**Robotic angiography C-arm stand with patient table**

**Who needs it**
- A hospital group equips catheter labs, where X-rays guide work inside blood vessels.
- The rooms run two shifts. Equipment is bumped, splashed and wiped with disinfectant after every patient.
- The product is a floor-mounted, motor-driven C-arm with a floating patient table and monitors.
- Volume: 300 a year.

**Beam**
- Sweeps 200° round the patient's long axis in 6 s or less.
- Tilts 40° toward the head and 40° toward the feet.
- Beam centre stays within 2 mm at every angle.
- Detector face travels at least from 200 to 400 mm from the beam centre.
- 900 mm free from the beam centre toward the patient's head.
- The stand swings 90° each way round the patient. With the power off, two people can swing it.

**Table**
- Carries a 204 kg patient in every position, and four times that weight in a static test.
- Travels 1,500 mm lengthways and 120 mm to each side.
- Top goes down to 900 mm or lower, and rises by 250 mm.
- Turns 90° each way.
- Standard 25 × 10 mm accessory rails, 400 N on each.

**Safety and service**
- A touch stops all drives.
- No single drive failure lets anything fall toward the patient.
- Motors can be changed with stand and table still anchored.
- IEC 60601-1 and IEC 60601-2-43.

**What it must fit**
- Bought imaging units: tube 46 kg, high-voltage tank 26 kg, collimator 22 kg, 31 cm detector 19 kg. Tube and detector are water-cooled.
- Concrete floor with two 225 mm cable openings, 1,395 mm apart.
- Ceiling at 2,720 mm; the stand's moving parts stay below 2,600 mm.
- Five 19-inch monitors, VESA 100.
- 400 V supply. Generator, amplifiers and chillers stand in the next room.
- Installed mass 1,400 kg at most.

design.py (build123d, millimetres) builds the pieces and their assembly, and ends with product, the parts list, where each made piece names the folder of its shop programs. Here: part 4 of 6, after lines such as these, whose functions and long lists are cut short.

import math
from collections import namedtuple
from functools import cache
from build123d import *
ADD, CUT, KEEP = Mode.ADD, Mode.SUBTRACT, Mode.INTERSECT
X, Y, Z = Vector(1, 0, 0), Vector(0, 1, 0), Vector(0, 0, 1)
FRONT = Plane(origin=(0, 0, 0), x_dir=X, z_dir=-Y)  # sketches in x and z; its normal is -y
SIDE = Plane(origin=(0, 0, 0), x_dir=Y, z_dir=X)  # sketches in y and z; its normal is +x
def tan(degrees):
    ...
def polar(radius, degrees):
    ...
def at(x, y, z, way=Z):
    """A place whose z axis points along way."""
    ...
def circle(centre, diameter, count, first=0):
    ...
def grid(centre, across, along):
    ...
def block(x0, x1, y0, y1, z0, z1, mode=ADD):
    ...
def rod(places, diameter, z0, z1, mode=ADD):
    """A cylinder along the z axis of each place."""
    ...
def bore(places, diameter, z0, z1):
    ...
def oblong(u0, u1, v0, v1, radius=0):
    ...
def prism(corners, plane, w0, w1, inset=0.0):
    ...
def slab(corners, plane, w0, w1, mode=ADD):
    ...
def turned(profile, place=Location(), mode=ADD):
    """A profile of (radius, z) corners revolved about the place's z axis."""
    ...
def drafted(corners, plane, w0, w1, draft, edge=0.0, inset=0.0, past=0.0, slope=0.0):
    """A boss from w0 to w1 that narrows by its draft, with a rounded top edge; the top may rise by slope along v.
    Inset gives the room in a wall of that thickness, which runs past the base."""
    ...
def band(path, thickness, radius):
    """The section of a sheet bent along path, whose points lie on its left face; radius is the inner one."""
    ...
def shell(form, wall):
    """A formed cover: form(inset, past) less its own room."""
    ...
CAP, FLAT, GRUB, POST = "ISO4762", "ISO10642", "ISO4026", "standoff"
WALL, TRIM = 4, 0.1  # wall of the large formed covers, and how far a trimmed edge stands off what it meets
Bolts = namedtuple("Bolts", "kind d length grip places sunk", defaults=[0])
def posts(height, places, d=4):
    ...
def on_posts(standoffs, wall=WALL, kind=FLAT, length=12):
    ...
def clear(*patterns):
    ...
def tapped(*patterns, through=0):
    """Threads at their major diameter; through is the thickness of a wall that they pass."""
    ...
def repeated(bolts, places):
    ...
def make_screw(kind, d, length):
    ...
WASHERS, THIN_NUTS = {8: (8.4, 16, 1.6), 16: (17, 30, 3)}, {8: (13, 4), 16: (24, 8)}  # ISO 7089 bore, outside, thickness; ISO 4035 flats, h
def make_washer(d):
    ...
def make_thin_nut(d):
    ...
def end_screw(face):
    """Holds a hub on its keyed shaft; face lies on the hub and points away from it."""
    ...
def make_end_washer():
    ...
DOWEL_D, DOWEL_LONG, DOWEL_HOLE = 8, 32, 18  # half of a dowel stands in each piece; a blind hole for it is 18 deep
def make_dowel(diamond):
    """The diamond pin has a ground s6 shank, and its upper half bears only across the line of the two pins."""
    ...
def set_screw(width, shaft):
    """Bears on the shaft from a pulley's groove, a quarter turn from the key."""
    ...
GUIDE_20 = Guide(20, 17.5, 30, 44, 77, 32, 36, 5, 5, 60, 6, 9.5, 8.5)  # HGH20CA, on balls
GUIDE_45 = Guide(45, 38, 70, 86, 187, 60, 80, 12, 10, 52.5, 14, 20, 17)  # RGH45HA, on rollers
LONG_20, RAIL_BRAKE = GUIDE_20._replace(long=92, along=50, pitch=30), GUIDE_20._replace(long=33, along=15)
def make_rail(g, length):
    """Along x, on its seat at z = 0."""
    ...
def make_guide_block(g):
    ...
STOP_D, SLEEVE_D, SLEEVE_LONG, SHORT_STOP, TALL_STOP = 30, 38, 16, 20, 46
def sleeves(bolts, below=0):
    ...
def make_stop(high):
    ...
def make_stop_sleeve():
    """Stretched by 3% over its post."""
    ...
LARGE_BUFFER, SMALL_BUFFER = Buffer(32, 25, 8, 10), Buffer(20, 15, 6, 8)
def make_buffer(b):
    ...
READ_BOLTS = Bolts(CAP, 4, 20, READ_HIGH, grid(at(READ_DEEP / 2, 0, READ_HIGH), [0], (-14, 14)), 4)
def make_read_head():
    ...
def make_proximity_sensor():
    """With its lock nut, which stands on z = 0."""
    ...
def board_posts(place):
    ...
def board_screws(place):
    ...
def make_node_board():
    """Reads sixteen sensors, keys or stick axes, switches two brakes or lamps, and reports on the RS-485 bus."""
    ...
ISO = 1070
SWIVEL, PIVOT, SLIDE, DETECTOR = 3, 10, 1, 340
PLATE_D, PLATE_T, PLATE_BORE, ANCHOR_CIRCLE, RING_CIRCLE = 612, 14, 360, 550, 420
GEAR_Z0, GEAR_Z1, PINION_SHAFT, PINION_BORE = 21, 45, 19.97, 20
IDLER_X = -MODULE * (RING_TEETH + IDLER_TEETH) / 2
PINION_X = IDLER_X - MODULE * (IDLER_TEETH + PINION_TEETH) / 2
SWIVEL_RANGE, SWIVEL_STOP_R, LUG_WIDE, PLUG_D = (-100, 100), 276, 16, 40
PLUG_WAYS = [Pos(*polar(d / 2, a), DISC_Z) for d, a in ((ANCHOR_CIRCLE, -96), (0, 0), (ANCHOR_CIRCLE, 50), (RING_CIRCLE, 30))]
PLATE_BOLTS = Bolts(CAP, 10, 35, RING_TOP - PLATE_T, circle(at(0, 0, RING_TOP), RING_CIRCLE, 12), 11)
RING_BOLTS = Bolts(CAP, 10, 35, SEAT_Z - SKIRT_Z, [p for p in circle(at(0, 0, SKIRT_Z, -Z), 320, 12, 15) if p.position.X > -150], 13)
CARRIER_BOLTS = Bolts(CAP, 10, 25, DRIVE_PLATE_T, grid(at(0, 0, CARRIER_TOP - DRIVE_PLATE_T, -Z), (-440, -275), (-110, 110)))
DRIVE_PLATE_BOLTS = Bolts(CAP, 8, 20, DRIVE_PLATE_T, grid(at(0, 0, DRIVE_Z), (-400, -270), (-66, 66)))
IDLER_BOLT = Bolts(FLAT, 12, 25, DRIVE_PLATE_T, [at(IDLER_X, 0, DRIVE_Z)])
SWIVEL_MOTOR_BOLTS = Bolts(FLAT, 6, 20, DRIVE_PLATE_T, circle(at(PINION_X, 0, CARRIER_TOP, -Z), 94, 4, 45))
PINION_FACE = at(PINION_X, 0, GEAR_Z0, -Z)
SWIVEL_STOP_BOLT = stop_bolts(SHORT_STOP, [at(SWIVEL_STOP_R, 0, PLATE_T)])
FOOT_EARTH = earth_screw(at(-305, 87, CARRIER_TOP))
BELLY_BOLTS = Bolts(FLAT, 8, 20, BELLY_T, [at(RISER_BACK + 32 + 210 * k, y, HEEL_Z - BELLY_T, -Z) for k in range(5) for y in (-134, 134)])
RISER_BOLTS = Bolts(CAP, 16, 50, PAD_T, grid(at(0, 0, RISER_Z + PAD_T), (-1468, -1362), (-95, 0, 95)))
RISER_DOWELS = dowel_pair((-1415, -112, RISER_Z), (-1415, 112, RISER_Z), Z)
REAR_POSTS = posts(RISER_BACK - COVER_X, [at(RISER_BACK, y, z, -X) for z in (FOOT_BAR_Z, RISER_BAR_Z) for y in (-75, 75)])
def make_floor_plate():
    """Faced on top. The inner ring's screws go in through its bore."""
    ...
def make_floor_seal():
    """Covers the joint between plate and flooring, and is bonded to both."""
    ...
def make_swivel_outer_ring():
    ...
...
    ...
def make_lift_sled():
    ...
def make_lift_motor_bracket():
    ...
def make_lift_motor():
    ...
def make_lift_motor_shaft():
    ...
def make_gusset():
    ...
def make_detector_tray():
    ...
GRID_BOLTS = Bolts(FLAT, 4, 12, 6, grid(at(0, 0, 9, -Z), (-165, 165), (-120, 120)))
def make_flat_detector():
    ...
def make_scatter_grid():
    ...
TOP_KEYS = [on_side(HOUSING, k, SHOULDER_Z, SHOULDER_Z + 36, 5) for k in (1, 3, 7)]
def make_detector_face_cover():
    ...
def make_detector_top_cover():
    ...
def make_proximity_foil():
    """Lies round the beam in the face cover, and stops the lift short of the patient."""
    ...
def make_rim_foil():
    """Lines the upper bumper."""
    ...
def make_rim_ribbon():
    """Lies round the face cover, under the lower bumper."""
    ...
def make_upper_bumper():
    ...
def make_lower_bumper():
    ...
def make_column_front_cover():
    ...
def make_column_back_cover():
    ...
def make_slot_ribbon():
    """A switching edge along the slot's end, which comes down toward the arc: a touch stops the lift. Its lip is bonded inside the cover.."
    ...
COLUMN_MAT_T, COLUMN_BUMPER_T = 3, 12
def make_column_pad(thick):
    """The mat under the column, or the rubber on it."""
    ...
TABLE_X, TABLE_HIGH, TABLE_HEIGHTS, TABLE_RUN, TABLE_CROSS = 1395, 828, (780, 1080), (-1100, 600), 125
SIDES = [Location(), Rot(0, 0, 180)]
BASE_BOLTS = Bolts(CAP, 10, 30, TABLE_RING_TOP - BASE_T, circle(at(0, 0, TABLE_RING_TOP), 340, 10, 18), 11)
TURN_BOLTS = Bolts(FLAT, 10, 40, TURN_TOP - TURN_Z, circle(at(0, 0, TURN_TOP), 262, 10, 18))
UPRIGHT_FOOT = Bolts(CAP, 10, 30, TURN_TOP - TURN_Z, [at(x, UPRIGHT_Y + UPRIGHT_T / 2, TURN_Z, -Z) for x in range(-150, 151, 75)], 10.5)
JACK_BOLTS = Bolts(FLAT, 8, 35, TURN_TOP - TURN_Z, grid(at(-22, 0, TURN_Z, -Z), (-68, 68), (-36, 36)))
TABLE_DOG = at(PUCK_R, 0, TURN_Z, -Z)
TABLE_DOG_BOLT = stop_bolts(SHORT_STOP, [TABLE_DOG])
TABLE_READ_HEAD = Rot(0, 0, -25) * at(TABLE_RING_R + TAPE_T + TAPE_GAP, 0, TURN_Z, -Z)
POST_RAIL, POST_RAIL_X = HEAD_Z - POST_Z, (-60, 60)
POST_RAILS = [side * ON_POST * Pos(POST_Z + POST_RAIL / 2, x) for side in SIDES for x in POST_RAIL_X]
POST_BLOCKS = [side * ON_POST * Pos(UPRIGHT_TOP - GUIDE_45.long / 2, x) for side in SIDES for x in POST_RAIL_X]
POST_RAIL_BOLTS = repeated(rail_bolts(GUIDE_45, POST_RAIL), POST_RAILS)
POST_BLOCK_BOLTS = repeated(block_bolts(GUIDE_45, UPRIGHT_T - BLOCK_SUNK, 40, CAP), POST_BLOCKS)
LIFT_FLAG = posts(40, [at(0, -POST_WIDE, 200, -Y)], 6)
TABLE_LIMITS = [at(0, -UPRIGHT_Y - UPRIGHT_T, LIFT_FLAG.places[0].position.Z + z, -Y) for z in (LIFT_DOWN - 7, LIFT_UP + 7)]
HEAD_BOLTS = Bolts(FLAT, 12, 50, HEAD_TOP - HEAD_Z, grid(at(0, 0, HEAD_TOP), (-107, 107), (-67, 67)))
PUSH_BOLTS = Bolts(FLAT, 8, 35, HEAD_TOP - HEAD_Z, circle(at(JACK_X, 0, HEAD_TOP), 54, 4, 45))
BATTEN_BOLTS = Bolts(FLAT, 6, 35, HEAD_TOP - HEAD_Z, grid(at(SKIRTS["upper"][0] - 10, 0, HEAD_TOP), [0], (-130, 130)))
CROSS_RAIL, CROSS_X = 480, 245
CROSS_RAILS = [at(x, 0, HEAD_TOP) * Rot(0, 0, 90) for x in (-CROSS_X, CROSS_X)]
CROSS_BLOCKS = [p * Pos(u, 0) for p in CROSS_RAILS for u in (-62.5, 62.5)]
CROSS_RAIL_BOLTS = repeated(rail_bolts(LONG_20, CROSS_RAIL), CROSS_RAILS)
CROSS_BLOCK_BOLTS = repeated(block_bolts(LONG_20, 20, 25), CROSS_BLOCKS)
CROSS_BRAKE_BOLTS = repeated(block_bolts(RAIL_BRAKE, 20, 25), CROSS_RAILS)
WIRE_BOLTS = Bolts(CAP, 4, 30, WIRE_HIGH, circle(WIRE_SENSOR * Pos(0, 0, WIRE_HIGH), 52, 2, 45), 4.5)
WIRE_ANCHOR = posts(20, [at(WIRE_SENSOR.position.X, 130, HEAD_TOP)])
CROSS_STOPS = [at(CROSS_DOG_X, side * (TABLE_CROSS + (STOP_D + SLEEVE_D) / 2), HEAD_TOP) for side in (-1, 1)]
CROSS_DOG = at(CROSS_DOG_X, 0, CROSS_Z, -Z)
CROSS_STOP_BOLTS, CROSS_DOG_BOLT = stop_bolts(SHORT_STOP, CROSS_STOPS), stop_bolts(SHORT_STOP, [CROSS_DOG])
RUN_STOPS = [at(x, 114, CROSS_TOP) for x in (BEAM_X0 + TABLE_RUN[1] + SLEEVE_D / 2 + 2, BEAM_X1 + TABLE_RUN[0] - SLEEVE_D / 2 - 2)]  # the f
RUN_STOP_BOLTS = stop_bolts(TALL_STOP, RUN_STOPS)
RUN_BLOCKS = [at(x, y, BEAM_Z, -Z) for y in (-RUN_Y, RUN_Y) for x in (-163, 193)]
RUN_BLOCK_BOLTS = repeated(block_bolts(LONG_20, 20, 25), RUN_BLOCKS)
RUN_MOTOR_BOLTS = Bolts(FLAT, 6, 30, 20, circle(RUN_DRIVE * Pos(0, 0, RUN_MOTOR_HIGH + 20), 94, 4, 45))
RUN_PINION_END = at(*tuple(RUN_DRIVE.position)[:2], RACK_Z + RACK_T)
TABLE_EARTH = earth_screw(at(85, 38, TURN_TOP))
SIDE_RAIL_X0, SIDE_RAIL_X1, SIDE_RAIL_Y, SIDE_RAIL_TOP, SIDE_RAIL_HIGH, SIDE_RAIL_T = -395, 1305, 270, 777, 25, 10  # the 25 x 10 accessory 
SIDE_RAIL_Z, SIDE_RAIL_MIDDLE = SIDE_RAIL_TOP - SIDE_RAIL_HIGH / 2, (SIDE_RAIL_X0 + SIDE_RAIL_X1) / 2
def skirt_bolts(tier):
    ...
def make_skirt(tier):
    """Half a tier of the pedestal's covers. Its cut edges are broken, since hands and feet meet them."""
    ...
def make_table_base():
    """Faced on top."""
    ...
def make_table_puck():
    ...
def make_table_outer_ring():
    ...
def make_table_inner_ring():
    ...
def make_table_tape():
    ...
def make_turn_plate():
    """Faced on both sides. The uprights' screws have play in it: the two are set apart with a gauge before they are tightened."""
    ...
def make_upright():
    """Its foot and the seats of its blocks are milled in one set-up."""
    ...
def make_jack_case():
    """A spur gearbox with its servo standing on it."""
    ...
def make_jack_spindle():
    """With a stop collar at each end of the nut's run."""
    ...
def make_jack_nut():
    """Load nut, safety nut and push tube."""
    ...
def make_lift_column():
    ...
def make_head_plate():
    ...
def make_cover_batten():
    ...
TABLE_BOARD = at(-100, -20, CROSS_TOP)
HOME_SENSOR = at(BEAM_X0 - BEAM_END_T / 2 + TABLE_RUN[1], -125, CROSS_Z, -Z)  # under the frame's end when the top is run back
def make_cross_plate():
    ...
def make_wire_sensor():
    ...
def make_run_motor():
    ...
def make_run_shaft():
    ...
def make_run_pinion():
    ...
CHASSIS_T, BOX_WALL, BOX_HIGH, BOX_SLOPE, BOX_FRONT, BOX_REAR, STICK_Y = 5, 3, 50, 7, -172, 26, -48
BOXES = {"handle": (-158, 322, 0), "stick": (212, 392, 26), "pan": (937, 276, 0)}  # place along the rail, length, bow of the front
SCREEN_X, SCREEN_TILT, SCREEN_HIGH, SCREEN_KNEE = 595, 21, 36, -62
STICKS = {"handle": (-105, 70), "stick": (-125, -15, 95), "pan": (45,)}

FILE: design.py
KEYS = {"handle": [(-60, -118), (20, -118)], "stick": [(u, -152) for u in (-102, -42, 42, 102, 0)], "pan": [(u, v) for u in (-102, -62, -24) for v in (-25, -68, -112)]}
GUARDS = {"handle": [(-10, -146)], "stick": [], "pan": [(48, -136)]}
GUARD_SPAN, GUARD_HIGH, GUARD_D, GUARD_R, GUARD_Z = 140, 42, 10, 28, 0.15
GUARD_SCREWS = Bolts(CAP, 5, 12, BOX_WALL + GUARD_Z, grid(at(0, 0, -BOX_WALL, -Z), (-GUARD_SPAN / 2, GUARD_SPAN / 2), [0]))
RAIL_SLOT = SIDE_RAIL_T + 0.5
CLAMP_DEEP, CLAMP_GAP, CLAMP_RELIEF = SIDE_RAIL_HIGH + 10, 0.5, oblong(-42, 42, -20, 30)
CLAMP_SCREWS = Bolts(CAP, 5, 40, CLAMP_DEEP, grid(at(0, -12, -CLAMP_DEEP, -Z), (-20, 20), [0]))
BOX_BOARD, PAN_DEEP, LEAD_Y = at(-45, -118, 0, -Z), 35, -140  # the leads hang so far out that they pass the pedestal with the top pushed across
STICK_D, STICK_HOLE, STICK_LEAD, STICK_BOLTS = 35, 38, at(0, -10, 0), Bolts(CAP, 4, 12, CHASSIS_T, grid(at(0, 0, -CHASSIS_T, -Z), (-12, 12), [0]))
STOP_SHANK, STOP_DEEP, STOP_WAY = 16, 22, Pos(120, LEAD_Y)
LID_POST_D, LID_POST_Y = 14, -92
LID_SCREW = Bolts(CAP, 4, 16, CHASSIS_T, [at(0, 0, -CHASSIS_T, -Z)])


def on_rail(x):
    return Pos(x, -SIDE_RAIL_Y, SIDE_RAIL_TOP)


def on_crown(u, v):
    return Pos(u, v, BOX_HIGH + v * tan(BOX_SLOPE)) * Rot(BOX_SLOPE, 0, 0)


STOP = on_crown(158, -12)


def box_outline(box, rear=BOX_REAR):
    half_long, bow = BOXES[box][1] / 2, BOXES[box][2]
    return [(-half_long, BOX_FRONT, 24), *[(0, BOX_FRONT - bow, 900)] * bool(bow), (half_long, BOX_FRONT, 24), (half_long, rear, 22), (-half_long, rear, 22)]


def box_posts(box):
    return posts(PAN_DEEP, grid(at(0, -110, 0, -Z), (-BOXES[box][1] / 2 + 36, BOXES[box][1] / 2 - 36), [0]))


def lid_posts(box):
    return grid(at(0, LID_POST_Y, CHASSIS_T), (-BOXES[box][1] / 2 + 24, BOXES[box][1] / 2 - 24), [0])


def stick_places(box):
    return [at(u, STICK_Y, CHASSIS_T) for u in STICKS[box]]


def guard_places(box):
    return [on_crown(*g) for g in GUARDS[box]]


def box_lid_form(box, inset, past):
    return drafted(box_outline(box), Plane.XY, CHASSIS_T + TRIM, BOX_HIGH, 6, 12, inset, past, BOX_SLOPE)


def box_pan_form(box, inset, past):
    return drafted(box_outline(box, -32), Plane.XY, -TRIM, -PAN_DEEP - WALL, 14, 12, inset, past)


WIRE_HOLE, LEAD_HOLE, STOP_LEAD = Pos(-66, -50), at(32, LEAD_Y, -PAN_DEEP - WALL, -Z), STOP_WAY * at(0, 0, -PAN_DEEP - WALL, -Z)


@cache
def make_box_chassis(box):
    with BuildPart() as chassis:
        slab(box_outline(box), Plane.XY, 0, CHASSIS_T)
        bore([WIRE_HOLE, *[STOP_WAY] * (box == "stick")], 22, 0, CHASSIS_T)
        tapped(CLAMP_SCREWS, box_posts(box), board_posts(BOX_BOARD), through=CHASSIS_T)
        clear(repeated(STICK_BOLTS, stick_places(box)), repeated(LID_SCREW, lid_posts(box)))
        bore([p * STICK_LEAD for p in stick_places(box)], 9, 0, -CHASSIS_T)
    return chassis.part


@cache
def make_box_lid(box):
    with BuildPart() as lid:
        shell(lambda inset, past: box_lid_form(box, inset, past), BOX_WALL)
        bore([on_crown(u, STICK_Y) for u in STICKS[box]], STICK_HOLE, 2, -8)
        bore([on_crown(*k) for k in KEYS[box]], 12.5, 2, -8)
        if GUARDS[box]:
            clear(repeated(GUARD_SCREWS, guard_places(box)))
        else:
            bore(STOP, STOP_SHANK + 0.25, 2, -8)
    return lid.part


LID_POST_HIGH = BOX_HIGH + LID_POST_Y * tan(BOX_SLOPE) - BOX_WALL / math.cos(math.radians(BOX_SLOPE)) - CHASSIS_T

@cache
def make_lid_post(high, slope):
    """Solvent-welded under a lid, and cut to its slope. The lid is screwed down by it from below, and comes off for service."""
    with BuildPart() as post:
        rod(Location(), LID_POST_D, 0, high + 5)
        split(bisect_by=Plane(Pos(0, 0, high) * Rot(slope, 0, 0)), keep=Keep.BOTTOM)
        tapped(LID_SCREW)
    return post.part


@cache
def make_box_pan(box):
    with BuildPart() as pan:
        shell(lambda inset, past: box_pan_form(box, inset, past), WALL)
        clear(on_posts(box_posts(box)))
        bore([LEAD_HOLE, *[STOP_LEAD] * (box == "stick")], 16, 1, -8)
    return pan.part


BUSH_LONG = 80


@cache
def make_lead_bush():
    """A grommet that grips the lead, with a ribbed bend guard."""
    ribs = [(r - z / 40, z + rise) for z in range(4, BUSH_LONG - 8, 9) for r, rise in ((9, 0), (9, 6), (7, 6), (7, 8))]
    with BuildPart() as bush:
        turned([(3.1, -6), (7, -6), (8.3, -4), (8.3, 0), (11, 0), (11, 3), *ribs, (5, BUSH_LONG), (3.1, BUSH_LONG)])
    return bush.part


@cache
def make_panel_nut():
    with BuildPart() as nut:
        with BuildSketch():
            RegularPolygon(19 / 2, 6, major_radius=False)
            Circle(STOP_SHANK / 2, mode=CUT)
        extrude(amount=4)
    return nut.part


@cache
def make_rail_clamp():
    """It rocks on its heel: two screws from below squeeze the rail between it and the chassis."""
    with BuildPart() as clamp:
        block(-30, 30, -25, 12, -CLAMP_DEEP, 0)
        slab(CLAMP_RELIEF, Plane.XY, -CLAMP_GAP, 0, CUT)
        block(-30, 30, -RAIL_SLOT / 2, RAIL_SLOT / 2, -SIDE_RAIL_HIGH, 0, CUT)
        clear(CLAMP_SCREWS)
    return clamp.part


@cache
def make_guard():
    with BuildPart() as guard:
        with BuildLine(Plane.XZ) as path:
            FilletPolyline((-GUARD_SPAN / 2, GUARD_Z), (-GUARD_SPAN / 2, GUARD_HIGH), (GUARD_SPAN / 2, GUARD_HIGH), (GUARD_SPAN / 2, GUARD_Z), radius=GUARD_R)
        with BuildSketch(Plane.XY.offset(GUARD_Z)), Locations((-GUARD_SPAN / 2, 0)):
            Circle(GUARD_D / 2)
        sweep(path=path.line)
        tapped(GUARD_SCREWS)
    return guard.part


BOOT_Z = 45


@cache
def make_stick_base(boot, z=BOOT_Z):
    """A control's body with its rubber boot. Two screws from below hold and clock it, and its lead comes out beside them."""
    with BuildPart() as base:
        turned([(0, 0), (STICK_D / 2, 0), (STICK_D / 2, z), (boot, z), (boot, z + 9, 5), (16, z + 17), (0, z + 17)])
        tapped(STICK_BOLTS)
    return base.part


@cache
def make_stick_grip(wide):
    z = BOOT_Z + 17
    with BuildPart() as grip:
        turned([(0, z), (19, z), (19, z + 6), (15, z + 8), (15, z + 26), (wide, z + 28), (wide, z + 22 + wide, 3), (0, z + 22 + wide)])
    return grip.part


@cache
def make_pan_dome():
    with BuildPart() as dome:
        turned([(0, 0), (STICK_D / 2, 0), (STICK_D / 2, BOOT_Z + 4), (50, BOOT_Z + 4), (48, BOOT_Z + 44, 36), (0, BOOT_Z + 47)])
        tapped(STICK_BOLTS)
    return dome.part


SCREEN = Pos(0, SCREEN_KNEE, CHASSIS_T) * Rot(SCREEN_TILT, 0, 0) * Pos(0, -58, CHASSIS_T)  # on top of the screen's back plate
SCREEN_OUTLINE, SCREEN_WINDOW = oblong(-162, 162, -114, 114, 22), oblong(-138, 78, -82, 82, 6)
SCREEN_BRACKET = [(BOX_REAR - 10, CHASSIS_T), (SCREEN_KNEE, CHASSIS_T), tuple(Vector(SCREEN_KNEE, CHASSIS_T) - polar(110, SCREEN_TILT))[:2]]
SCREEN_BOLTS = Bolts(CAP, 5, 20, 2 * CHASSIS_T, grid(at(0, 0, -2 * CHASSIS_T, -Z), (-40, 40), (-25, 35)))
BRACKET_HALF, BRACKET_R = 80, 8
SCREEN_STICK, SCREEN_LEAD = at(118, -20, 0), at(118, -75, -CHASSIS_T, -Z)
BEZEL_POSTS, BEZEL_POST_HIGH = [Pos(-120, 94), Pos(120, 94), Pos(-120, -94), Pos(92, -94)], SCREEN_HIGH - BOX_WALL
BEZEL_GAP = 0.6  # the bezel stands on its posts, with its trimmed edge clear of the back plate
SCREEN_BUMPER, SCREEN_BUMPER_T = Pos(0, -114, BEZEL_GAP) * Rot(90 - 6, 0, 0), 4


@cache
def make_screen_bracket():
    with BuildPart() as bracket:
        slab(band(SCREEN_BRACKET[::-1], CHASSIS_T, BRACKET_R), SIDE, -BRACKET_HALF, BRACKET_HALF)
        clear(repeated(SCREEN_BOLTS, [SCREEN]))
        tapped(CLAMP_SCREWS, through=CHASSIS_T)
    return bracket.part


@cache
def make_screen_back():
    with BuildPart() as plate:
        slab(SCREEN_OUTLINE, Plane.XY, -CHASSIS_T, 0)
        clear(SCREEN_BOLTS, repeated(STICK_BOLTS, [SCREEN_STICK]), repeated(LID_SCREW, BEZEL_POSTS))
        bore(SCREEN_LEAD, 16, 0, -CHASSIS_T)
    return plate.part


def screen_bezel_form(inset, past):
    return drafted(SCREEN_OUTLINE, Plane.XY, BEZEL_GAP, SCREEN_HIGH, 6, 10, inset, past)


@cache
def make_screen_bezel():
    with BuildPart() as bezel:
        shell(screen_bezel_form, BOX_WALL)
        slab(SCREEN_WINDOW, Plane.XY, SCREEN_HIGH - 8, SCREEN_HIGH + 1, CUT)
        bore(SCREEN_STICK, STICK_HOLE, 20, 40)
    return bezel.part


@cache
def make_touchscreen():
    with BuildPart() as panel:
        add(prism(SCREEN_WINDOW, Plane.XY, 0, SCREEN_HIGH - 1, 1))
        tapped(SCREEN_BOLTS)
    return panel.part


@cache
def make_screen_bumper():
    with BuildPart() as strip:
        slab(oblong(-138, 138, 2, 26, 6), Plane.XY, 0, SCREEN_BUMPER_T)
    return strip.part


SOCKETS = [at(1222, -SIDE_RAIL_Y, SIDE_RAIL_Z), at(-10, SIDE_RAIL_Y, SIDE_RAIL_Z) * Rot(0, 0, 180)]
SOCKET_POST, POST_STUD = Pos(-44, -26, -40), 18


@cache
def make_rail_socket():
    with BuildPart() as socket:
        slab(oblong(-22, 20, -24, 26, 3), SIDE, -44, 42)
        rod(SOCKET_POST, 34, -4, 0)
        rod(SOCKET_POST, 34, 0, 66)
        block(-70, 50, -SIDE_RAIL_T / 2 - 0.5, SIDE_RAIL_T / 2, -SIDE_RAIL_HIGH / 2 - 0.8, SIDE_RAIL_HIGH / 2, CUT)
        block(-70, 50, 0, 30, -8.5, 8.5, CUT)
        block(-70, 50, 11, 30, -30, 30, CUT)
        bore(at(4, 0, 0, -Y), 10, 0, 30)
        bore(SOCKET_POST, 16, 46, 66)
    return socket.part


@cache
def make_star_knob():
    with BuildPart() as knob:
        turned([(0, 0), (5, 0), (5, 22), (11, 22), (11, 30), (26, 32), (26, 44, 4), (0, 46)])
        bore(circle(Location(), 62, 7), 17, 29, 47)
    return knob.part


@cache
def make_accessory_post():
    with BuildPart() as post:
        turned([(0, 66 - POST_STUD), (6.5, 66 - POST_STUD), (8, 67.5 - POST_STUD), (8, 66), (16, 66), (16, 188.5), (14.5, 190), (0, 190)])
    return post.part


@cache
def make_drip_pole():
    with BuildPart() as pole:
        turned([(0, 48), (8, 48), (8, 66), (9, 66), (9, 968), (0, 968)])
        with BuildLine(Plane.XZ) as hooks:
            Line((-113, 958), (113, 958))
            for side in (-1, 1):
                JernArc((side * 113, 958), (side, 0), 20, side * 190)
        with BuildSketch(Plane(origin=hooks.wire() @ 0, z_dir=hooks.wire() % 0)):
            Circle(3.5)
        sweep(path=hooks.wire())
    return pole.part


FOOTSWITCH = at(1725, -445, 0)


@cache
def make_footswitch():
    with BuildPart() as switch:
        add(drafted(oblong(-145, 145, -110, 110, 25), Plane.XY, 0, 30, 8, 8))
        for u in (-68, 68):
            add(drafted(oblong(u - 45, u + 45, -90, 20, 12), Plane.XY, 29, 46, 10, 5))
        add(drafted(oblong(-130, 130, 40, 100, 12), Plane.XY, 29, 62, 8, 8))
        slab(band([(-128, 20), (-112, 140), (112, 140), (128, 20)], 5, 16), FRONT, -88, -62)
    return switch.part


# ---------------------------------------------------------------- monitors on their ceiling arm (origin in the middle of the frame's front)

MONITORS = at(1320, 790, 1514)
MONITOR_WIDE, MONITOR_HIGH, MONITOR_DEEP, CEILING = 416, 354, 52, 2720
MONITOR_PLACES = [Pos(k * (MONITOR_WIDE + 4), 0, side * (MONITOR_HIGH / 2 + 2)) for side, row in ((1, (-1, 0, 1)), (-1, (-0.5, 0.5))) for k in row]
VESA = Bolts(CAP, 4, 12, 4, grid(at(0, 4, 0, Y), (-50, 50), (-50, 50)))  # VESA 100
MONITOR_AXIS, MONITOR_SWIVEL_Z = Pos(0, -770), 1085
HANGER = Bolts(CAP, 12, 35, 16, grid(at(0, 50, 384, -Z), (-55, 55), [0]))


@cache
def make_monitor():
    with BuildPart() as monitor:
        slab(oblong(-MONITOR_WIDE / 2, MONITOR_WIDE / 2, -MONITOR_HIGH / 2, MONITOR_HIGH / 2, 6), FRONT, 20, MONITOR_DEEP)
        slab(oblong(-160, 160, -130, 130, 25), FRONT, 0, 20)
        slab(oblong(-188, 188, -150, 152), FRONT, MONITOR_DEEP - 4, MONITOR_DEEP, CUT)
        tapped(VESA)
    return monitor.part


@cache
def make_monitor_frame():
    row = MONITOR_HIGH / 2 + 2
    with BuildPart() as frame:
        for z in (row, -row):
            block(-650, 650, 4, 34, z - 28, z + 28)
        for x in (-650, 650):
            rod(Pos(x, 19), 34, -310, 300)
        block(-25, 25, 34, 74, -row - 28, 390)
        block(-75, 75, 20, 80, 384, 400)
        for p in MONITOR_PLACES:
            slab(oblong(-65, 65, -65, 65, 8), Plane(p * FRONT.location), -4, 0)
        clear(repeated(VESA, MONITOR_PLACES), HANGER)
    return frame.part


@cache
def make_ceiling_post():
    top = CEILING - MONITORS.position.Z
    with BuildPart() as post:
        turned([(0, 995), (30, 995), (30, MONITOR_SWIVEL_Z), (60, MONITOR_SWIVEL_Z), (60, top - 30), (180, top - 30), (180, top), (0, top)], MONITOR_AXIS)
    return post.part


@cache
def make_ceiling_arm():
    with BuildPart() as arm:
        turned([(0, -220), (58, -220, 30), (58, 240, 30), (0, 240)], at(0, 50, 460, Y))
        slab(oblong(-75, 75, 20, 80, 10), Plane.XY, 400, 440)
        rod(Pos(0, 50), 80, 480, 700)
        slab([(150, 650, 40), (150, 830, 70), (-850, 1080, 70), (-850, 930, 40), (-40, 660, 80)], SIDE, -65, 65)
        rod(MONITOR_AXIS, 120, 980, MONITOR_SWIVEL_Z - 0.04)
        bore(MONITOR_AXIS, 60.06, 994.96, MONITOR_SWIVEL_Z)
        tapped(HANGER)
    return arm.part


# ---------------------------------------------------------------- assembly

L_FRAME = Rot(0, 0, SWIVEL)
P_FRAME = L_FRAME * Pos(0, 0, ISO) * Rot(PIVOT, 0, 0)
A_FRAME = P_FRAME * Rot(0, SLIDE, 0)
D_FRAME = A_FRAME * Pos(0, 0, DETECTOR)
T_FRAME = Pos(TABLE_X, 0, 0)
FRAMES = {"floor": Location(), "l-arm": L_FRAME, "idler": L_FRAME, "swivel pinion": L_FRAME, "pivot input": L_FRAME, "pivot rotor": L_FRAME,
          "offset arm": P_FRAME, "arc pulley": P_FRAME, "arc": A_FRAME, "detector": D_FRAME, "lift screw": D_FRAME, "lift rotor": D_FRAME,
          "pedestal": T_FRAME, "table puck": T_FRAME, "jack spindle": T_FRAME, "table head": T_FRAME, "cross slide": T_FRAME, "run pinion": T_FRAME, "tabletop": T_FRAME, "monitors": MONITORS}
COPIES, FASTENERS = {}, {}


def fit(name, body, piece, places=(Location(),)):
    """The copies of a piece, at places in its body's frame."""
    COPIES[name] = (body, [FRAMES[body] * p for p in places])
    return [p * piece for p in COPIES[name][1]]


def screws(name, body, bolts, places=(Location(),)):
    FASTENERS[name] = bolts
    return fit(name, body, make_screw(*bolts[:3]), [p * Pos(0, 0, -bolts.sunk) for p in repeated(bolts, places).places])


def dowels(name, body, pairs, k):
    """The round pin (0) or the diamond pin (1) of each pair."""
    return fit(name, body, make_dowel(bool(k)), [pair[k] * Pos(0, 0, -DOWEL_LONG / 2) for pair in pairs])


def each_box(places):
    return [on_rail(x) * p for box, (x, _, _) in BOXES.items() for p in places(box)]


HANDLE_BOX, STICK_BOX, PAN_BOX = (on_rail(x) for x, _, _ in BOXES.values())
SCREEN_BOX = on_rail(SCREEN_X)
CLAMPS, ON_SCREEN = [HANDLE_BOX, STICK_BOX, PAN_BOX, SCREEN_BOX], SCREEN_BOX * SCREEN
BOX_POSTS = posts(PAN_DEEP, each_box(lambda box: box_posts(box).places))
STICK_PLACES = each_box(stick_places)
LEAD_BUSHES = each_box(lambda box: [LEAD_HOLE]) + [STICK_BOX * STOP_LEAD, ON_SCREEN * SCREEN_LEAD]
BOX_BOARDS, LID_POSTS = each_box(lambda box: [BOX_BOARD]), each_box(lid_posts)
ON_BOARD = Pos(0, 0, 10)

if __name__ == "__main__":
    assembly = Compound(children=[
        *fit("Floor plate", "floor", make_floor_plate()),  # Floor plate
        *fit("Floor seal", "floor", make_floor_seal()),  # Floor seal
        *fit("Swivel outer ring", "floor", make_swivel_outer_ring()),  # Swivel outer ring
        *screws("Floor plate screw", "floor", PLATE_BOLTS),  # Floor plate screw
        *fit("Swivel stop", "floor", make_stop(SHORT_STOP), [at(SWIVEL_STOP_R, 0, PLATE_T)]),  # Swivel stop
        *screws("Swivel stop screw", "floor", SWIVEL_STOP_BOLT),  # Swivel stop screw
        *fit("Swivel stop sleeve", "floor", make_stop_sleeve(), sleeves(SWIVEL_STOP_BOLT)),  # Swivel stop sleeve
        *fit("Swivel inner ring", "l-arm", make_swivel_inner_ring()),  # Swivel inner ring
        *fit("Foot", "l-arm", make_foot()),  # Foot
        *screws("Swivel ring screw", "l-arm", RING_BOLTS),  # Swivel ring screw
        *fit("Belly plate", "l-arm", make_belly_plate()),  # Belly plate
        *screws("Belly plate screw", "l-arm", BELLY_BOLTS),  # Belly plate screw
        *fit("Foot plug", "l-arm", make_plug(), PLUG_WAYS),  # Foot plug
        *fit("Drive carrier", "l-arm", make_drive_carrier()),  # Drive carrier
        *screws("Drive carrier screw", "l-arm", CARRIER_BOLTS),  # Drive carrier screw
        *screws("Foot earth screw", "l-arm", FOOT_EARTH),  # Foot earth screw
        *fit("Swivel drive plate", "l-arm", make_swivel_drive_plate()),  # Swivel drive plate
        *screws("Drive plate screw", "l-arm", DRIVE_PLATE_BOLTS),  # Drive plate screw
        *fit("Idler pin", "l-arm", make_idler_pin()),  # Idler pin
        *screws("Idler screw", "l-arm", IDLER_BOLT),  # Idler screw
        *fit("Idler bearing inner ring", "l-arm", make_idler_ring(False), [Pos(IDLER_X, 0, IDLER_BEARING_Z)]),  # Idler bearing inner ring
        *fit("Idler bearing outer ring", "idler", make_idler_ring(True), [Pos(IDLER_X, 0, IDLER_BEARING_Z)]),  # Idler bearing outer ring
        *fit("Idler gear", "idler", make_idler_gear(), [Pos(IDLER_X, 0, GEAR_Z0)]),  # Idler gear
        *fit("Swivel gear motor", "l-arm", make_swivel_gear_motor()),  # Swivel gear motor
        *screws("Swivel motor screw", "l-arm", SWIVEL_MOTOR_BOLTS),  # Swivel motor screw
        *fit("Swivel motor shaft", "swivel pinion", make_swivel_shaft()),  # Swivel motor shaft
        *fit("Swivel pinion", "swivel pinion", make_swivel_pinion(), [Pos(PINION_X, 0, GEAR_Z0)]),  # Swivel pinion
        *fit("Pinion washer", "swivel pinion", make_end_washer(), [PINION_FACE]),  # Pinion washer
        *screws("Pinion screw", "swivel pinion", end_screw(PINION_FACE)),  # Pinion screw
        *dowels("Riser dowel", "l-arm", [RISER_DOWELS], 0),  # Riser dowel
        *dowels("Riser diamond pin", "l-arm", [RISER_DOWELS], 1),  # Riser diamond pin
        *fit("Riser", "l-arm", make_riser()),  # Riser
        *screws("Riser screw", "l-arm", RISER_BOLTS),  # Riser screw
        *fit("Pivot housing", "l-arm", make_pivot_housing()),  # Pivot housing
        *fit("Pivot outer ring", "l-arm", make_pivot_outer_ring()),  # Pivot outer ring
        *screws("Pivot bearing screw", "l-arm", BEARING_BOLTS),  # Pivot bearing screw
        *fit("Pivot reducer case", "l-arm", make_reducer_case()),  # Pivot reducer case
        *screws("Reducer screw", "l-arm", REDUCER_BOLTS),  # Reducer screw
        *fit("Pivot reducer input", "pivot input", make_reducer_input()),  # Pivot reducer input
        *fit("Pivot brake", "l-arm", make_pivot_brake()),  # Pivot brake
        *fit("Pivot brake hub", "pivot input", make_pivot_brake_hub()),  # Pivot brake hub
        *fit("Pivot motor plate", "l-arm", make_pivot_motor_plate()),  # Pivot motor plate
        *screws("Brake screw", "l-arm", BRAKE_BOLTS),  # Brake screw
        *fit("Pivot motor", "l-arm", make_pivot_motor()),  # Pivot motor
        *screws("Pivot motor screw", "l-arm", PIVOT_MOTOR_BOLTS),  # Pivot motor screw
        *fit("Pivot motor shaft", "pivot rotor", make_pivot_motor_shaft()),  # Pivot motor shaft
        *fit("Pivot large pulley", "pivot input", make_pulley(8, PIVOT_TEETH[0], PULLEY_WIDE, INPUT_D), [PIVOT_PULLEY]),  # Pivot large pulley
        *screws("Pivot pulley set screw", "pivot input", set_screw(PULLEY_WIDE, INPUT_D), [PIVOT_PULLEY]),  # Pivot pulley set screw
        *fit("Pivot small pulley", "pivot rotor", make_pulley(8, PIVOT_TEETH[1], PULLEY_WIDE, 19, False), [MOTOR_AXIS * Pos(0, 0, PULLEY_X - PULLEY_WIDE)]),  # Pivot small pulley
        *fit("Pivot pulley washer", "pivot rotor", make_end_washer(), [SMALL_PULLEY_FACE]),  # Pivot pulley washer
        *screws("Pivot pulley screw", "pivot rotor", end_screw(SMALL_PULLEY_FACE)),  # Pivot pulley screw
        *fit("Pivot belt", "l-arm", make_belt(8, PIVOT_TEETH, PIVOT_SPAN, PULLEY_WIDE, 20), [PIVOT_PULLEY * Rot(0, 0, -90)]),  # Pivot belt
        *fit("Pivot stop", "l-arm", make_pivot_stop(), PIVOT_STOPS),  # Pivot stop
        *dowels("Pivot stop dowel", "l-arm", [[p] for p in PIVOT_STOPS], 0),  # Pivot stop dowel
        *screws("Pivot stop screw", "l-arm", PIVOT_STOP_BOLTS, PIVOT_STOPS),  # Pivot stop screw
        *fit("Pivot buffer", "l-arm", make_buffer(LARGE_BUFFER), [p * end for p, end in zip(PIVOT_STOPS, DOG_ENDS)]),  # Pivot buffer
        *fit("Pivot encoder reader", "l-arm", make_encoder_reader()),  # Pivot encoder reader
        *screws("Reader screw", "l-arm", READER_BOLTS),  # Reader screw
        *fit("Drum band", "l-arm", make_drum_band()),  # Drum band
        *screws("Rear cover post", "l-arm", REAR_POSTS),  # Rear cover post
        *screws("Hood post", "l-arm", HOOD_POSTS),  # Hood post
        *screws("Scoop post", "l-arm", SCOOP_POST),  # Scoop post
        *fit("Drum hood", "l-arm", make_drum_hood()),  # Drum hood
        *screws("Hood screw", "l-arm", HOOD_SCREWS),  # Hood screw
        *fit("Rear cover", "l-arm", make_rear_cover()),  # Rear cover
        *screws("Rear cover screw", "l-arm", REAR_SCREWS),  # Rear cover screw
        *screws("Riser board post", "l-arm", board_posts(SWITCH_BOX)),  # Riser board post
        *fit("Riser board", "l-arm", make_node_board(), [SWITCH_BOX * ON_BOARD]),  # Riser board
        *screws("Riser board screw", "l-arm", board_screws(SWITCH_BOX)),  # Riser board screw
        *screws("Board cover post", "l-arm", SWITCH_POSTS),  # Board cover post
        *fit("Board cover", "l-arm", make_switch_cover()),  # Board cover
        *screws("Board cover screw", "l-arm", on_posts(SWITCH_POSTS)),  # Board cover screw
        *fit("Pivot inner ring", "offset arm", make_pivot_inner_ring()),  # Pivot inner ring
        *fit("Pivot reducer output", "offset arm", make_reducer_output()),  # Pivot reducer output
        *fit("Pivot shim", "offset arm", make_pivot_shim()),  # Pivot shim
        *fit("Pivot hub", "offset arm", make_pivot_hub()),  # Pivot hub
        *screws("Hub screw", "offset arm", OUTPUT_BOLTS),  # Hub screw
        *fit("Pivot encoder ring", "offset arm", make_encoder_ring()),  # Pivot encoder ring
        *fit("Offset arm", "offset arm", make_offset_arm()),  # Offset arm
        *screws("Offset arm screw", "offset arm", ARM_BOLTS),  # Offset arm screw
        *fit("Pivot dog", "offset arm", make_pivot_stop(), [DOG]),  # Pivot dog
        *dowels("Dog dowel", "offset arm", [[DOG]], 0),  # Dog dowel
        *screws("Dog screw", "offset arm", PIVOT_STOP_BOLTS, [DOG]),  # Dog screw
        *fit("Carriage block", "offset arm", make_carriage_block()),  # Carriage block
        *screws("Carriage block screw", "offset arm", BLOCK_BOLTS),  # Carriage block screw
        *dowels("Carriage dowel", "offset arm", [BLOCK_DOWELS], 0),  # Carriage dowel
        *dowels("Carriage diamond pin", "offset arm", [BLOCK_DOWELS], 1),  # Carriage diamond pin
        *dowels("Cheek dowel", "offset arm", CHEEK_DOWELS, 0),  # Cheek dowel
        *dowels("Cheek diamond pin", "offset arm", CHEEK_DOWELS, 1),  # Cheek diamond pin
        *fit("Near cheek", "offset arm", make_cheek(0)),  # Near cheek
        *fit("Far cheek", "offset arm", make_cheek(1)),  # Far cheek
        *screws("Cheek screw", "offset arm", CHEEK_BOLTS),  # Cheek screw
        *fit("Cheek tie", "offset arm", make_cheek_tie(), [at(x, CHEEK_NEAR, z, Y) for x, z in TIES]),  # Cheek tie
        *screws("Tie screw", "offset arm", TIE_BOLTS),  # Tie screw
        *fit("Roller spacer", "offset arm", make_roller_spacer(), ROLLERS),  # Roller spacer
        *fit("Track roller", "offset arm", make_cam_follower(TRACK_ROLLER), [p * Pos(0, 0, SPACER_T) for p in ROLLERS]),  # Track roller
        *fit("Track roller washer", "offset arm", make_washer(16), ROLLER_SEATS),  # Track roller washer
        *fit("Track roller nut", "offset arm", make_thin_nut(16), [p * Pos(0, 0, WASHERS[16][2]) for p in ROLLER_SEATS]),  # Track roller nut
        *fit("Side roller block", "offset arm", make_side_roller_block(), SIDE_BLOCKS),  # Side roller block
        *fit("Roller shim", "offset arm", make_roller_shim(), SIDE_BLOCKS),  # Roller shim
        *fit("Side roller", "offset arm", make_cam_follower(SIDE_ROLLER), [p * at(SIDE_Y, 0, 0, -Z) for p in SIDE_BLOCKS]),  # Side roller
        *fit("Side roller washer", "offset arm", make_washer(8), SIDE_ROLLER_SEATS),  # Side roller washer
        *fit("Side roller nut", "offset arm", make_thin_nut(8), [p * Pos(0, 0, WASHERS[8][2]) for p in SIDE_ROLLER_SEATS]),  # Side roller nut
        *screws("Side block screw", "offset arm", SIDE_BLOCK_BOLTS, SIDE_BLOCKS),  # Side block screw
        *fit("Arc gear motor", "offset arm", make_arc_gear_motor()),  # Arc gear motor
        *screws("Arc motor screw", "offset arm", ARC_MOTOR_BOLTS),  # Arc motor screw
        *fit("Arc motor shaft", "arc pulley", make_arc_shaft()),  # Arc motor shaft
        *fit("Arc pulley", "arc pulley", make_arc_pulley()),  # Arc pulley
        *fit("Arc pulley washer", "arc pulley", make_end_washer(), [ARC_PULLEY_END]),  # Arc pulley washer
        *screws("Arc pulley screw", "arc pulley", end_screw(ARC_PULLEY_END)),  # Arc pulley screw
        *fit("Belt idler", "offset arm", make_belt_idler(), BELT_IDLERS),  # Belt idler
        *screws("Belt idler screw", "offset arm", BELT_IDLER_BOLTS),  # Belt idler screw
        *fit("Arc belt loop", "offset arm", make_belt_loop(), [Pos(0, y) for y in BELT_YS]),  # Arc belt loop
        *fit("Arc read head", "offset arm", make_read_head(), [ARC_READ_HEAD]),  # Arc read head
        *screws("Arc read head screw", "offset arm", READ_BOLTS, [ARC_READ_HEAD]),  # Arc read head screw
        *screws("Carriage cover post", "offset arm", CARRIAGE_POSTS),  # Carriage cover post
        *fit("Carriage near cover", "offset arm", make_carriage_near_cover()),  # Carriage near cover
        *fit("Carriage far cover", "offset arm", make_carriage_far_cover()),  # Carriage far cover
        *screws("Carriage cover screw", "offset arm", CARRIAGE_SCREWS),  # Carriage cover screw
        *fit("Arc motor cover", "offset arm", make_arc_motor_cover()),  # Arc motor cover
        *fit("Hose cuff", "offset arm", make_hose_cuff(), [CUFF]),  # Hose cuff
        *fit("Arm back cover", "offset arm", make_arm_back_cover()),  # Arm back cover
        *screws("Arm back screw", "offset arm", ARM_BACK_SCREWS),  # Arm back screw
        *screws("Arm cover post", "offset arm", ARM_POSTS),  # Arm cover post
        *fit("Arm front cover", "offset arm", make_arm_front_cover()),  # Arm front cover
        *screws("Arm cover screw", "offset arm", on_posts(ARM_POSTS)),  # Arm cover screw
        *fit("Hub lamp", "offset arm", make_hub_lamp(), [LAMP]),  # Hub lamp
        *fit("Hub button", "offset arm", make_hub_button(), [HUB_BUTTON]),  # Hub button
        *fit("Arc", "arc", make_arc()),  # Arc

        *fit("Inner track", "arc", make_track(INNER_TRACK_R), [Pos(0, y) for y in TRACK_YS]),  # Inner track
        *fit("Outer track", "arc", make_track(OUTER_TRACK_R), [Pos(0, y) for y in TRACK_YS]),  # Outer track
        *fit("Side track", "arc", make_side_track(), [Pos(0, y) for y in SIDE_TRACK_YS]),  # Side track
        *fit("Arc tape", "arc", make_arc_tape()),  # Arc tape
        *fit("Belt comb", "arc", make_belt_comb(), BELT_CLAMPS),  # Belt comb
        *fit("Arc belt", "arc", make_arc_belt(), [Pos(0, y) for y in BELT_YS]),  # Arc belt
        *fit("Belt clamp", "arc", make_belt_clamp(), BELT_CLAMPS),  # Belt clamp
        *screws("Belt clamp screw", "arc", CLAMP_BOLTS, BELT_CLAMPS),  # Belt clamp screw
        *fit("Arc stop", "arc", make_arc_stop(), ARC_STOPS),  # Arc stop
        *screws("Arc stop screw", "arc", ARC_STOP_BOLT, ARC_STOPS),  # Arc stop screw
        *fit("Arc buffer", "arc", make_buffer(SMALL_BUFFER), [p * ARC_STOP_ENDS[k] for p, k in zip(ARC_STOPS, (0, 1, 1, 0))]),  # Arc buffer
        *screws("Arc earth screw", "arc", ARC_EARTH),  # Arc earth screw
        *fit("Hose saddle", "arc", make_hose_saddle()),  # Hose saddle
        *fit("Hose elbow", "arc", make_hose_elbow(), [Plane(origin=(ELBOW_X, ELBOW_Y, ELBOW_Z), x_dir=Y, z_dir=X).location]),  # Hose elbow
        *fit("End block", "arc", make_end_block(), ENDS),  # End block
        *screws("End block screw", "arc", END_BOLTS),  # End block screw
        *dowels("Arc dowel", "arc", END_DOWELS, 0),  # Arc dowel
        *dowels("Arc diamond pin", "arc", END_DOWELS, 1),  # Arc diamond pin
        *dowels("End block dowel", "arc", FACE_DOWELS, 0),  # End block dowel
        *dowels("End block diamond pin", "arc", FACE_DOWELS, 1),  # End block diamond pin
        *fit("Notch collar", "arc", make_notch_collar()),  # Notch collar
        *screws("End cover post", "arc", END_POSTS),  # End cover post
        *fit("Upper end cover", "arc", make_end_cover(True), [Pos(0, 0, END_R)]),  # Upper end cover
        *fit("Lower end cover", "arc", make_end_cover(False), [Pos(0, 0, -END_R)]),  # Lower end cover
        *screws("End cover screw", "arc", on_posts(END_POSTS)),  # End cover screw
        *fit("End mat", "arc", make_end_pad(END_MAT_T), [END_MAT]),  # End mat
        *fit("End bumper", "arc", make_end_pad(END_BUMPER_T), [END_MAT * Pos(0, 0, -END_MAT_T)]),  # End bumper
        *fit("Tube arm", "arc", make_tube_arm()),  # Tube arm
        *screws("Tube arm screw", "arc", TUBE_ARM_BOLTS),  # Tube arm screw
        *fit("X-ray tube", "arc", make_xray_tube()),  # X-ray tube
        *screws("Tube screw", "arc", TUBE_BOLTS),  # Tube screw
        *fit("High-voltage tank", "arc", make_hv_tank()),  # High-voltage tank
        *screws("Tank screw", "arc", TANK_BOLTS),  # Tank screw
        *fit("Collimator", "arc", make_collimator()),  # Collimator
        *screws("Collimator screw", "arc", COLLIMATOR_BOLTS),  # Collimator screw
        *screws("Tube board post", "arc", board_posts(TUBE_BOARD)),  # Tube board post
        *fit("Tube board", "arc", make_node_board(), [TUBE_BOARD * ON_BOARD]),  # Tube board
        *screws("Tube board screw", "arc", board_screws(TUBE_BOARD)),  # Tube board screw
        *fit("Cover stay", "arc", make_cover_stay()),  # Cover stay
        *screws("Cover stay screw", "arc", STAY_BOLTS),  # Cover stay screw
        *screws("Bowl post", "arc", BOWL_POSTS),  # Bowl post
        *fit("Tube bowl", "arc", make_tube_bowl()),  # Tube bowl
        *fit("Bowl foil", "arc", make_bowl_foil()),  # Bowl foil
        *screws("Bowl screw", "arc", on_posts(BOWL_POSTS)),  # Bowl screw
        *screws("Tube cover post", "arc", LEDGE_POSTS),  # Tube cover post
        *fit("Tube cover", "arc", make_tube_cover()),  # Tube cover
        *fit("Cover foil", "arc", make_cover_foil()),  # Cover foil
        *screws("Tube cover screw", "arc", DIMPLE_SCREW),  # Tube cover screw
        *screws("Tube cap post", "arc", CAP_POSTS),  # Tube cap post
        *fit("Cap mount", "arc", make_cap_mount(), CAP_MOUNTS.places),  # Cap mount
        *screws("Tube cap screw", "arc", on_posts(CAP_MOUNTS)),  # Tube cap screw
        *fit("Cap ribbon", "arc", make_cap_ring(RIBBON_T), [Pos(0, 0, LEDGE_Z)]),  # Cap ribbon
        *fit("Cap bumper", "arc", make_cap_ring(GASKET_T), [Pos(0, 0, LEDGE_Z + RIBBON_T)]),  # Cap bumper
        *fit("Tube cap", "arc", make_tube_cap()),  # Tube cap
        *fit("Cap key", "arc", make_keypad(96, 22, 10), [CAP_KEY]),  # Cap key
        *fit("Lift plate", "arc", make_lift_plate()),  # Lift plate
        *screws("Lift plate screw", "arc", LIFT_PLATE_BOLTS),  # Lift plate screw
        *fit("Lift block", "arc", make_guide_block(GUIDE_20), LIFT_BLOCKS),  # Lift block
        *screws("Lift block screw", "arc", LIFT_BLOCK_BOLTS),  # Lift block screw
        *fit("Nut bracket", "arc", make_nut_bracket()),  # Nut bracket
        *screws("Nut bracket screw", "arc", NUT_BRACKET_BOLTS),  # Nut bracket screw
        *fit("Safety nut", "arc", make_safety_nut()),  # Safety nut
        *fit("Ball nut", "arc", make_ball_nut()),  # Ball nut
        *screws("Ball nut screw", "arc", NUT_BOLTS),  # Ball nut screw
        *fit("Lift sled", "detector", make_lift_sled()),  # Lift sled
        *fit("Lift rail", "detector", make_rail(GUIDE_20, RAIL_LONG), LIFT_RAILS),  # Lift rail
        *screws("Lift rail screw", "detector", LIFT_RAIL_BOLTS),  # Lift rail screw
        *fit("Ball screw", "lift screw", make_ball_screw()),  # Ball screw
        *fit("Screw support", "detector", make_screw_support(), SUPPORTS),  # Screw support
        *fit("Lock nut", "lift screw", make_lock_nut(), [LOCK_NUT]),  # Lock nut
        *screws("Support screw", "detector", SUPPORT_BOLTS, SUPPORTS),  # Support screw
        *fit("Lift buffer", "detector", make_lift_buffer(), [LIFT_BUFFER]),  # Lift buffer
        *fit("Lift brake plate", "detector", make_lift_brake_plate()),  # Lift brake plate
        *screws("Brake plate screw", "detector", BRAKE_PLATE_BOLTS),  # Brake plate screw
        *fit("Lift brake", "detector", make_lift_brake()),  # Lift brake
        *fit("Lift brake hub", "lift screw", make_lift_brake_hub()),  # Lift brake hub
        *screws("Lift brake screw", "detector", LIFT_BRAKE_BOLTS),  # Lift brake screw
        *fit("Lift motor bracket", "detector", make_lift_motor_bracket()),  # Lift motor bracket
        *screws("Motor bracket screw", "detector", BRACKET_BOLTS),  # Motor bracket screw
        *fit("Lift motor", "detector", make_lift_motor()),  # Lift motor
        *screws("Lift motor screw", "detector", LIFT_MOTOR_BOLTS),  # Lift motor screw
        *fit("Lift motor shaft", "lift rotor", make_lift_motor_shaft()),  # Lift motor shaft
        *fit("Lift large pulley", "lift screw", make_pulley(3, LIFT_TEETH[0], LIFT_PULLEY_WIDE, 9), LIFT_PULLEYS[:1]),  # Lift large pulley
        *screws("Large pulley set screw", "lift screw", set_screw(LIFT_PULLEY_WIDE, 9), LIFT_PULLEYS[:1]),  # Large pulley set screw
        *fit("Lift small pulley", "lift rotor", make_pulley(3, LIFT_TEETH[1], LIFT_PULLEY_WIDE, 8), LIFT_PULLEYS[1:]),  # Lift small pulley
        *screws("Small pulley set screw", "lift rotor", set_screw(LIFT_PULLEY_WIDE, 8), LIFT_PULLEYS[1:]),  # Small pulley set screw
        *fit("Lift belt", "detector", make_belt(3, LIFT_TEETH, LIFT_SPAN, LIFT_PULLEY_WIDE, 9), [LIFT_PULLEYS[0] * Rot(0, 0, LIFT_TURN)]),  # Lift belt
        *fit("Lift end sensor", "detector", make_proximity_sensor(), LIMITS),  # Lift end sensor
        *fit("Detector tray", "detector", make_detector_tray()),  # Detector tray
        *screws("Tray screw", "detector", TRAY_BOLTS),  # Tray screw
        *fit("Gusset", "detector", make_gusset(), [Pos(x, 0) for x in GUSSET_XS]),  # Gusset
        *screws("Gusset screw", "detector", GUSSET_BOLTS),  # Gusset screw
        *screws("Gusset back screw", "detector", GUSSET_BACK_BOLTS),  # Gusset back screw
        *fit("Flat detector", "detector", make_flat_detector()),  # Flat detector
        *screws("Detector screw", "detector", PANEL_BOLTS),  # Detector screw
        *fit("Scatter grid", "detector", make_scatter_grid()),  # Scatter grid
        *screws("Grid screw", "detector", GRID_BOLTS),  # Grid screw
        *screws("Detector board post", "detector", board_posts(DETECTOR_BOARD)),  # Detector board post
        *fit("Detector board", "detector", make_node_board(), [DETECTOR_BOARD * ON_BOARD]),  # Detector board
        *screws("Detector board screw", "detector", board_screws(DETECTOR_BOARD)),  # Detector board screw
        *screws("Face cover post", "detector", FACE_POSTS),  # Face cover post
        *fit("Detector face cover", "detector", make_detector_face_cover()),  # Detector face cover
        *fit("Proximity foil", "detector", make_proximity_foil()),  # Proximity foil
        *screws("Face cover screw", "detector", on_posts(FACE_POSTS)),  # Face cover screw
        *fit("Lower bumper", "detector", make_lower_bumper()),  # Lower bumper
        *fit("Rim ribbon", "detector", make_rim_ribbon()),  # Rim ribbon
        *fit("Upper bumper", "detector", make_upper_bumper()),  # Upper bumper
        *fit("Rim foil", "detector", make_rim_foil()),  # Rim foil
        *screws("Top cover post", "detector", TOP_POSTS),  # Top cover post
        *fit("Detector top cover", "detector", make_detector_top_cover()),  # Detector top cover
        *screws("Top cover screw", "detector", on_posts(TOP_POSTS)),  # Top cover screw
        *fit("Lift key", "detector", make_keypad(78, 40, 10), TOP_KEYS),  # Lift key
        *screws("Column post", "detector", COLUMN_POSTS),  # Column post
        *fit("Column back cover", "detector", make_column_back_cover()),  # Column back cover
        *fit("Column front cover", "detector", make_column_front_cover()),  # Column front cover
        *screws("Column screw", "detector", on_posts(COLUMN_POSTS)),  # Column screw
        *fit("Slot ribbon", "detector", make_slot_ribbon()),  # Slot ribbon
        *fit("Column mat", "detector", make_column_pad(COLUMN_MAT_T), [Pos(0, 0, SHOULDER_Z)]),  # Column mat
        *fit("Column bumper", "detector", make_column_pad(COLUMN_BUMPER_T), [Pos(0, 0, SHOULDER_Z - COLUMN_MAT_T)]),  # Column bumper
        *fit("Table base", "floor", make_table_base(), [T_FRAME]),  # Table base
        *fit("Table outer ring", "floor", make_table_outer_ring(), [T_FRAME]),  # Table outer ring
        *screws("Table ring screw", "floor", BASE_BOLTS, [T_FRAME]),  # Table ring screw
        *fit("Table tape", "floor", make_table_tape(), [T_FRAME]),  # Table tape
        *fit("Table puck", "table puck", make_table_puck()),  # Table puck
        *fit("Table inner ring", "pedestal", make_table_inner_ring()),  # Table inner ring
        *fit("Turn plate", "pedestal", make_turn_plate()),  # Turn plate
        *screws("Turn plate screw", "pedestal", TURN_BOLTS),  # Turn plate screw
        *screws("Table earth screw", "pedestal", TABLE_EARTH),  # Table earth screw
        *fit("Table dog", "pedestal", make_stop(SHORT_STOP), [TABLE_DOG]),  # Table dog
        *screws("Table dog screw", "pedestal", TABLE_DOG_BOLT),  # Table dog screw
        *fit("Table dog sleeve", "pedestal", make_stop_sleeve(), sleeves(TABLE_DOG_BOLT)),  # Table dog sleeve
        *fit("Table read head", "pedestal", make_read_head(), [TABLE_READ_HEAD]),  # Table read head
        *screws("Table read head screw", "pedestal", READ_BOLTS, [TABLE_READ_HEAD]),  # Table read head screw
        *fit("Upright", "pedestal", make_upright(), SIDES),  # Upright
        *screws("Upright screw", "pedestal", UPRIGHT_FOOT, SIDES),  # Upright screw
        *fit("Table limit sensor", "pedestal", make_proximity_sensor(), TABLE_LIMITS),  # Table limit sensor
        *fit("Table lift block", "pedestal", make_guide_block(GUIDE_45), POST_BLOCKS),  # Table lift block
        *screws("Table lift block screw", "pedestal", POST_BLOCK_BOLTS),  # Table lift block screw
        *fit("Jack case", "pedestal", make_jack_case()),  # Jack case
        *screws("Jack screw", "pedestal", JACK_BOLTS),  # Jack screw
        *fit("Jack spindle", "jack spindle", make_jack_spindle()),  # Jack spindle
        *fit("Lower skirt", "pedestal", make_skirt("lower"), SIDES),  # Lower skirt
        *screws("Lower skirt screw", "pedestal", skirt_bolts("lower"), SIDES),  # Lower skirt screw
        *fit("Jack nut", "table head", make_jack_nut()),  # Jack nut
        *fit("Lifting column", "table head", make_lift_column()),  # Lifting column
        *screws("Table limit pin", "table head", LIFT_FLAG),  # Table limit pin
        *fit("Table lift rail", "table head", make_rail(GUIDE_45, POST_RAIL), POST_RAILS),  # Table lift rail
        *screws("Table lift rail screw", "table head", POST_RAIL_BOLTS),  # Table lift rail screw
        *fit("Head plate", "table head", make_head_plate()),  # Head plate
        *screws("Head plate screw", "table head", HEAD_BOLTS),  # Head plate screw
        *screws("Push tube screw", "table head", PUSH_BOLTS),  # Push tube screw
        *fit("Cover batten", "table head", make_cover_batten(), SIDES),  # Cover batten
        *screws("Batten screw", "table head", BATTEN_BOLTS, SIDES),  # Batten screw
        *fit("Upper skirt", "table head", make_skirt("upper"), SIDES),  # Upper skirt
        *screws("Upper skirt screw", "table head", skirt_bolts("upper"), SIDES),  # Upper skirt screw
        *fit("Cap skirt", "table head", make_skirt("cap"), SIDES),  # Cap skirt
        *screws("Cap skirt screw", "table head", skirt_bolts("cap"), SIDES),  # Cap skirt screw
        *fit("Cross rail", "table head", make_rail(LONG_20, CROSS_RAIL), CROSS_RAILS),  # Cross rail
        *screws("Cross rail screw", "table head", CROSS_RAIL_BOLTS),  # Cross rail screw
        *fit("Cross stop", "table head", make_stop(SHORT_STOP), CROSS_STOPS),  # Cross stop
        *screws("Cross stop screw", "table head", CROSS_STOP_BOLTS),  # Cross stop screw
        *fit("Cross stop sleeve", "table head", make_stop_sleeve(), sleeves(CROSS_STOP_BOLTS)),  # Cross stop sleeve
        *screws("Wire anchor", "table head", WIRE_ANCHOR),  # Wire anchor
        *fit("Cross block", "cross slide", make_guide_block(LONG_20), CROSS_BLOCKS),  # Cross block
        *fit("Cross brake", "cross slide", make_guide_block(RAIL_BRAKE), CROSS_RAILS),  # Cross brake
        *screws("Cross brake screw", "cross slide", CROSS_BRAKE_BOLTS),  # Cross brake screw
        *fit("Cross sensor", "cross slide", make_wire_sensor()),  # Cross sensor
        *screws("Cross sensor screw", "cross slide", WIRE_BOLTS),  # Cross sensor screw
        *fit("Cross plate", "cross slide", make_cross_plate()),  # Cross plate
        *screws("Cross block screw", "cross slide", CROSS_BLOCK_BOLTS),  # Cross block screw
        *fit("Cross dog", "cross slide", make_stop(SHORT_STOP), [CROSS_DOG]),  # Cross dog
        *screws("Cross dog screw", "cross slide", CROSS_DOG_BOLT),  # Cross dog screw
        *fit("Run stop", "cross slide", make_stop(TALL_STOP), RUN_STOPS),  # Run stop
        *screws("Run stop screw", "cross slide", RUN_STOP_BOLTS),  # Run stop screw
        *fit("Run stop sleeve", "cross slide", make_stop_sleeve(), sleeves(RUN_STOP_BOLTS)),  # Run stop sleeve
        *fit("Table home sensor", "cross slide", make_proximity_sensor(), [HOME_SENSOR]),  # Table home sensor
        *fit("Run block", "cross slide", make_guide_block(LONG_20), RUN_BLOCKS),  # Run block
        *screws("Run block screw", "cross slide", RUN_BLOCK_BOLTS),  # Run block screw
        *fit("Run gear motor", "cross slide", make_run_motor()),  # Run gear motor
        *screws("Run motor screw", "cross slide", RUN_MOTOR_BOLTS),  # Run motor screw
        *screws("Table board post", "cross slide", board_posts(TABLE_BOARD)),  # Table board post
        *fit("Table board", "cross slide", make_node_board(), [TABLE_BOARD * ON_BOARD]),  # Table board
        *screws("Table board screw", "cross slide", board_screws(TABLE_BOARD)),  # Table board screw
        *fit("Run motor shaft", "run pinion", make_run_shaft()),  # Run motor shaft
        *fit("Run pinion", "run pinion", make_run_pinion()),  # Run pinion
        *fit("Run pinion washer", "run pinion", make_end_washer(), [RUN_PINION_END]),  # Run pinion washer
        *screws("Run pinion screw", "run pinion", end_screw(RUN_PINION_END)),  # Run pinion screw
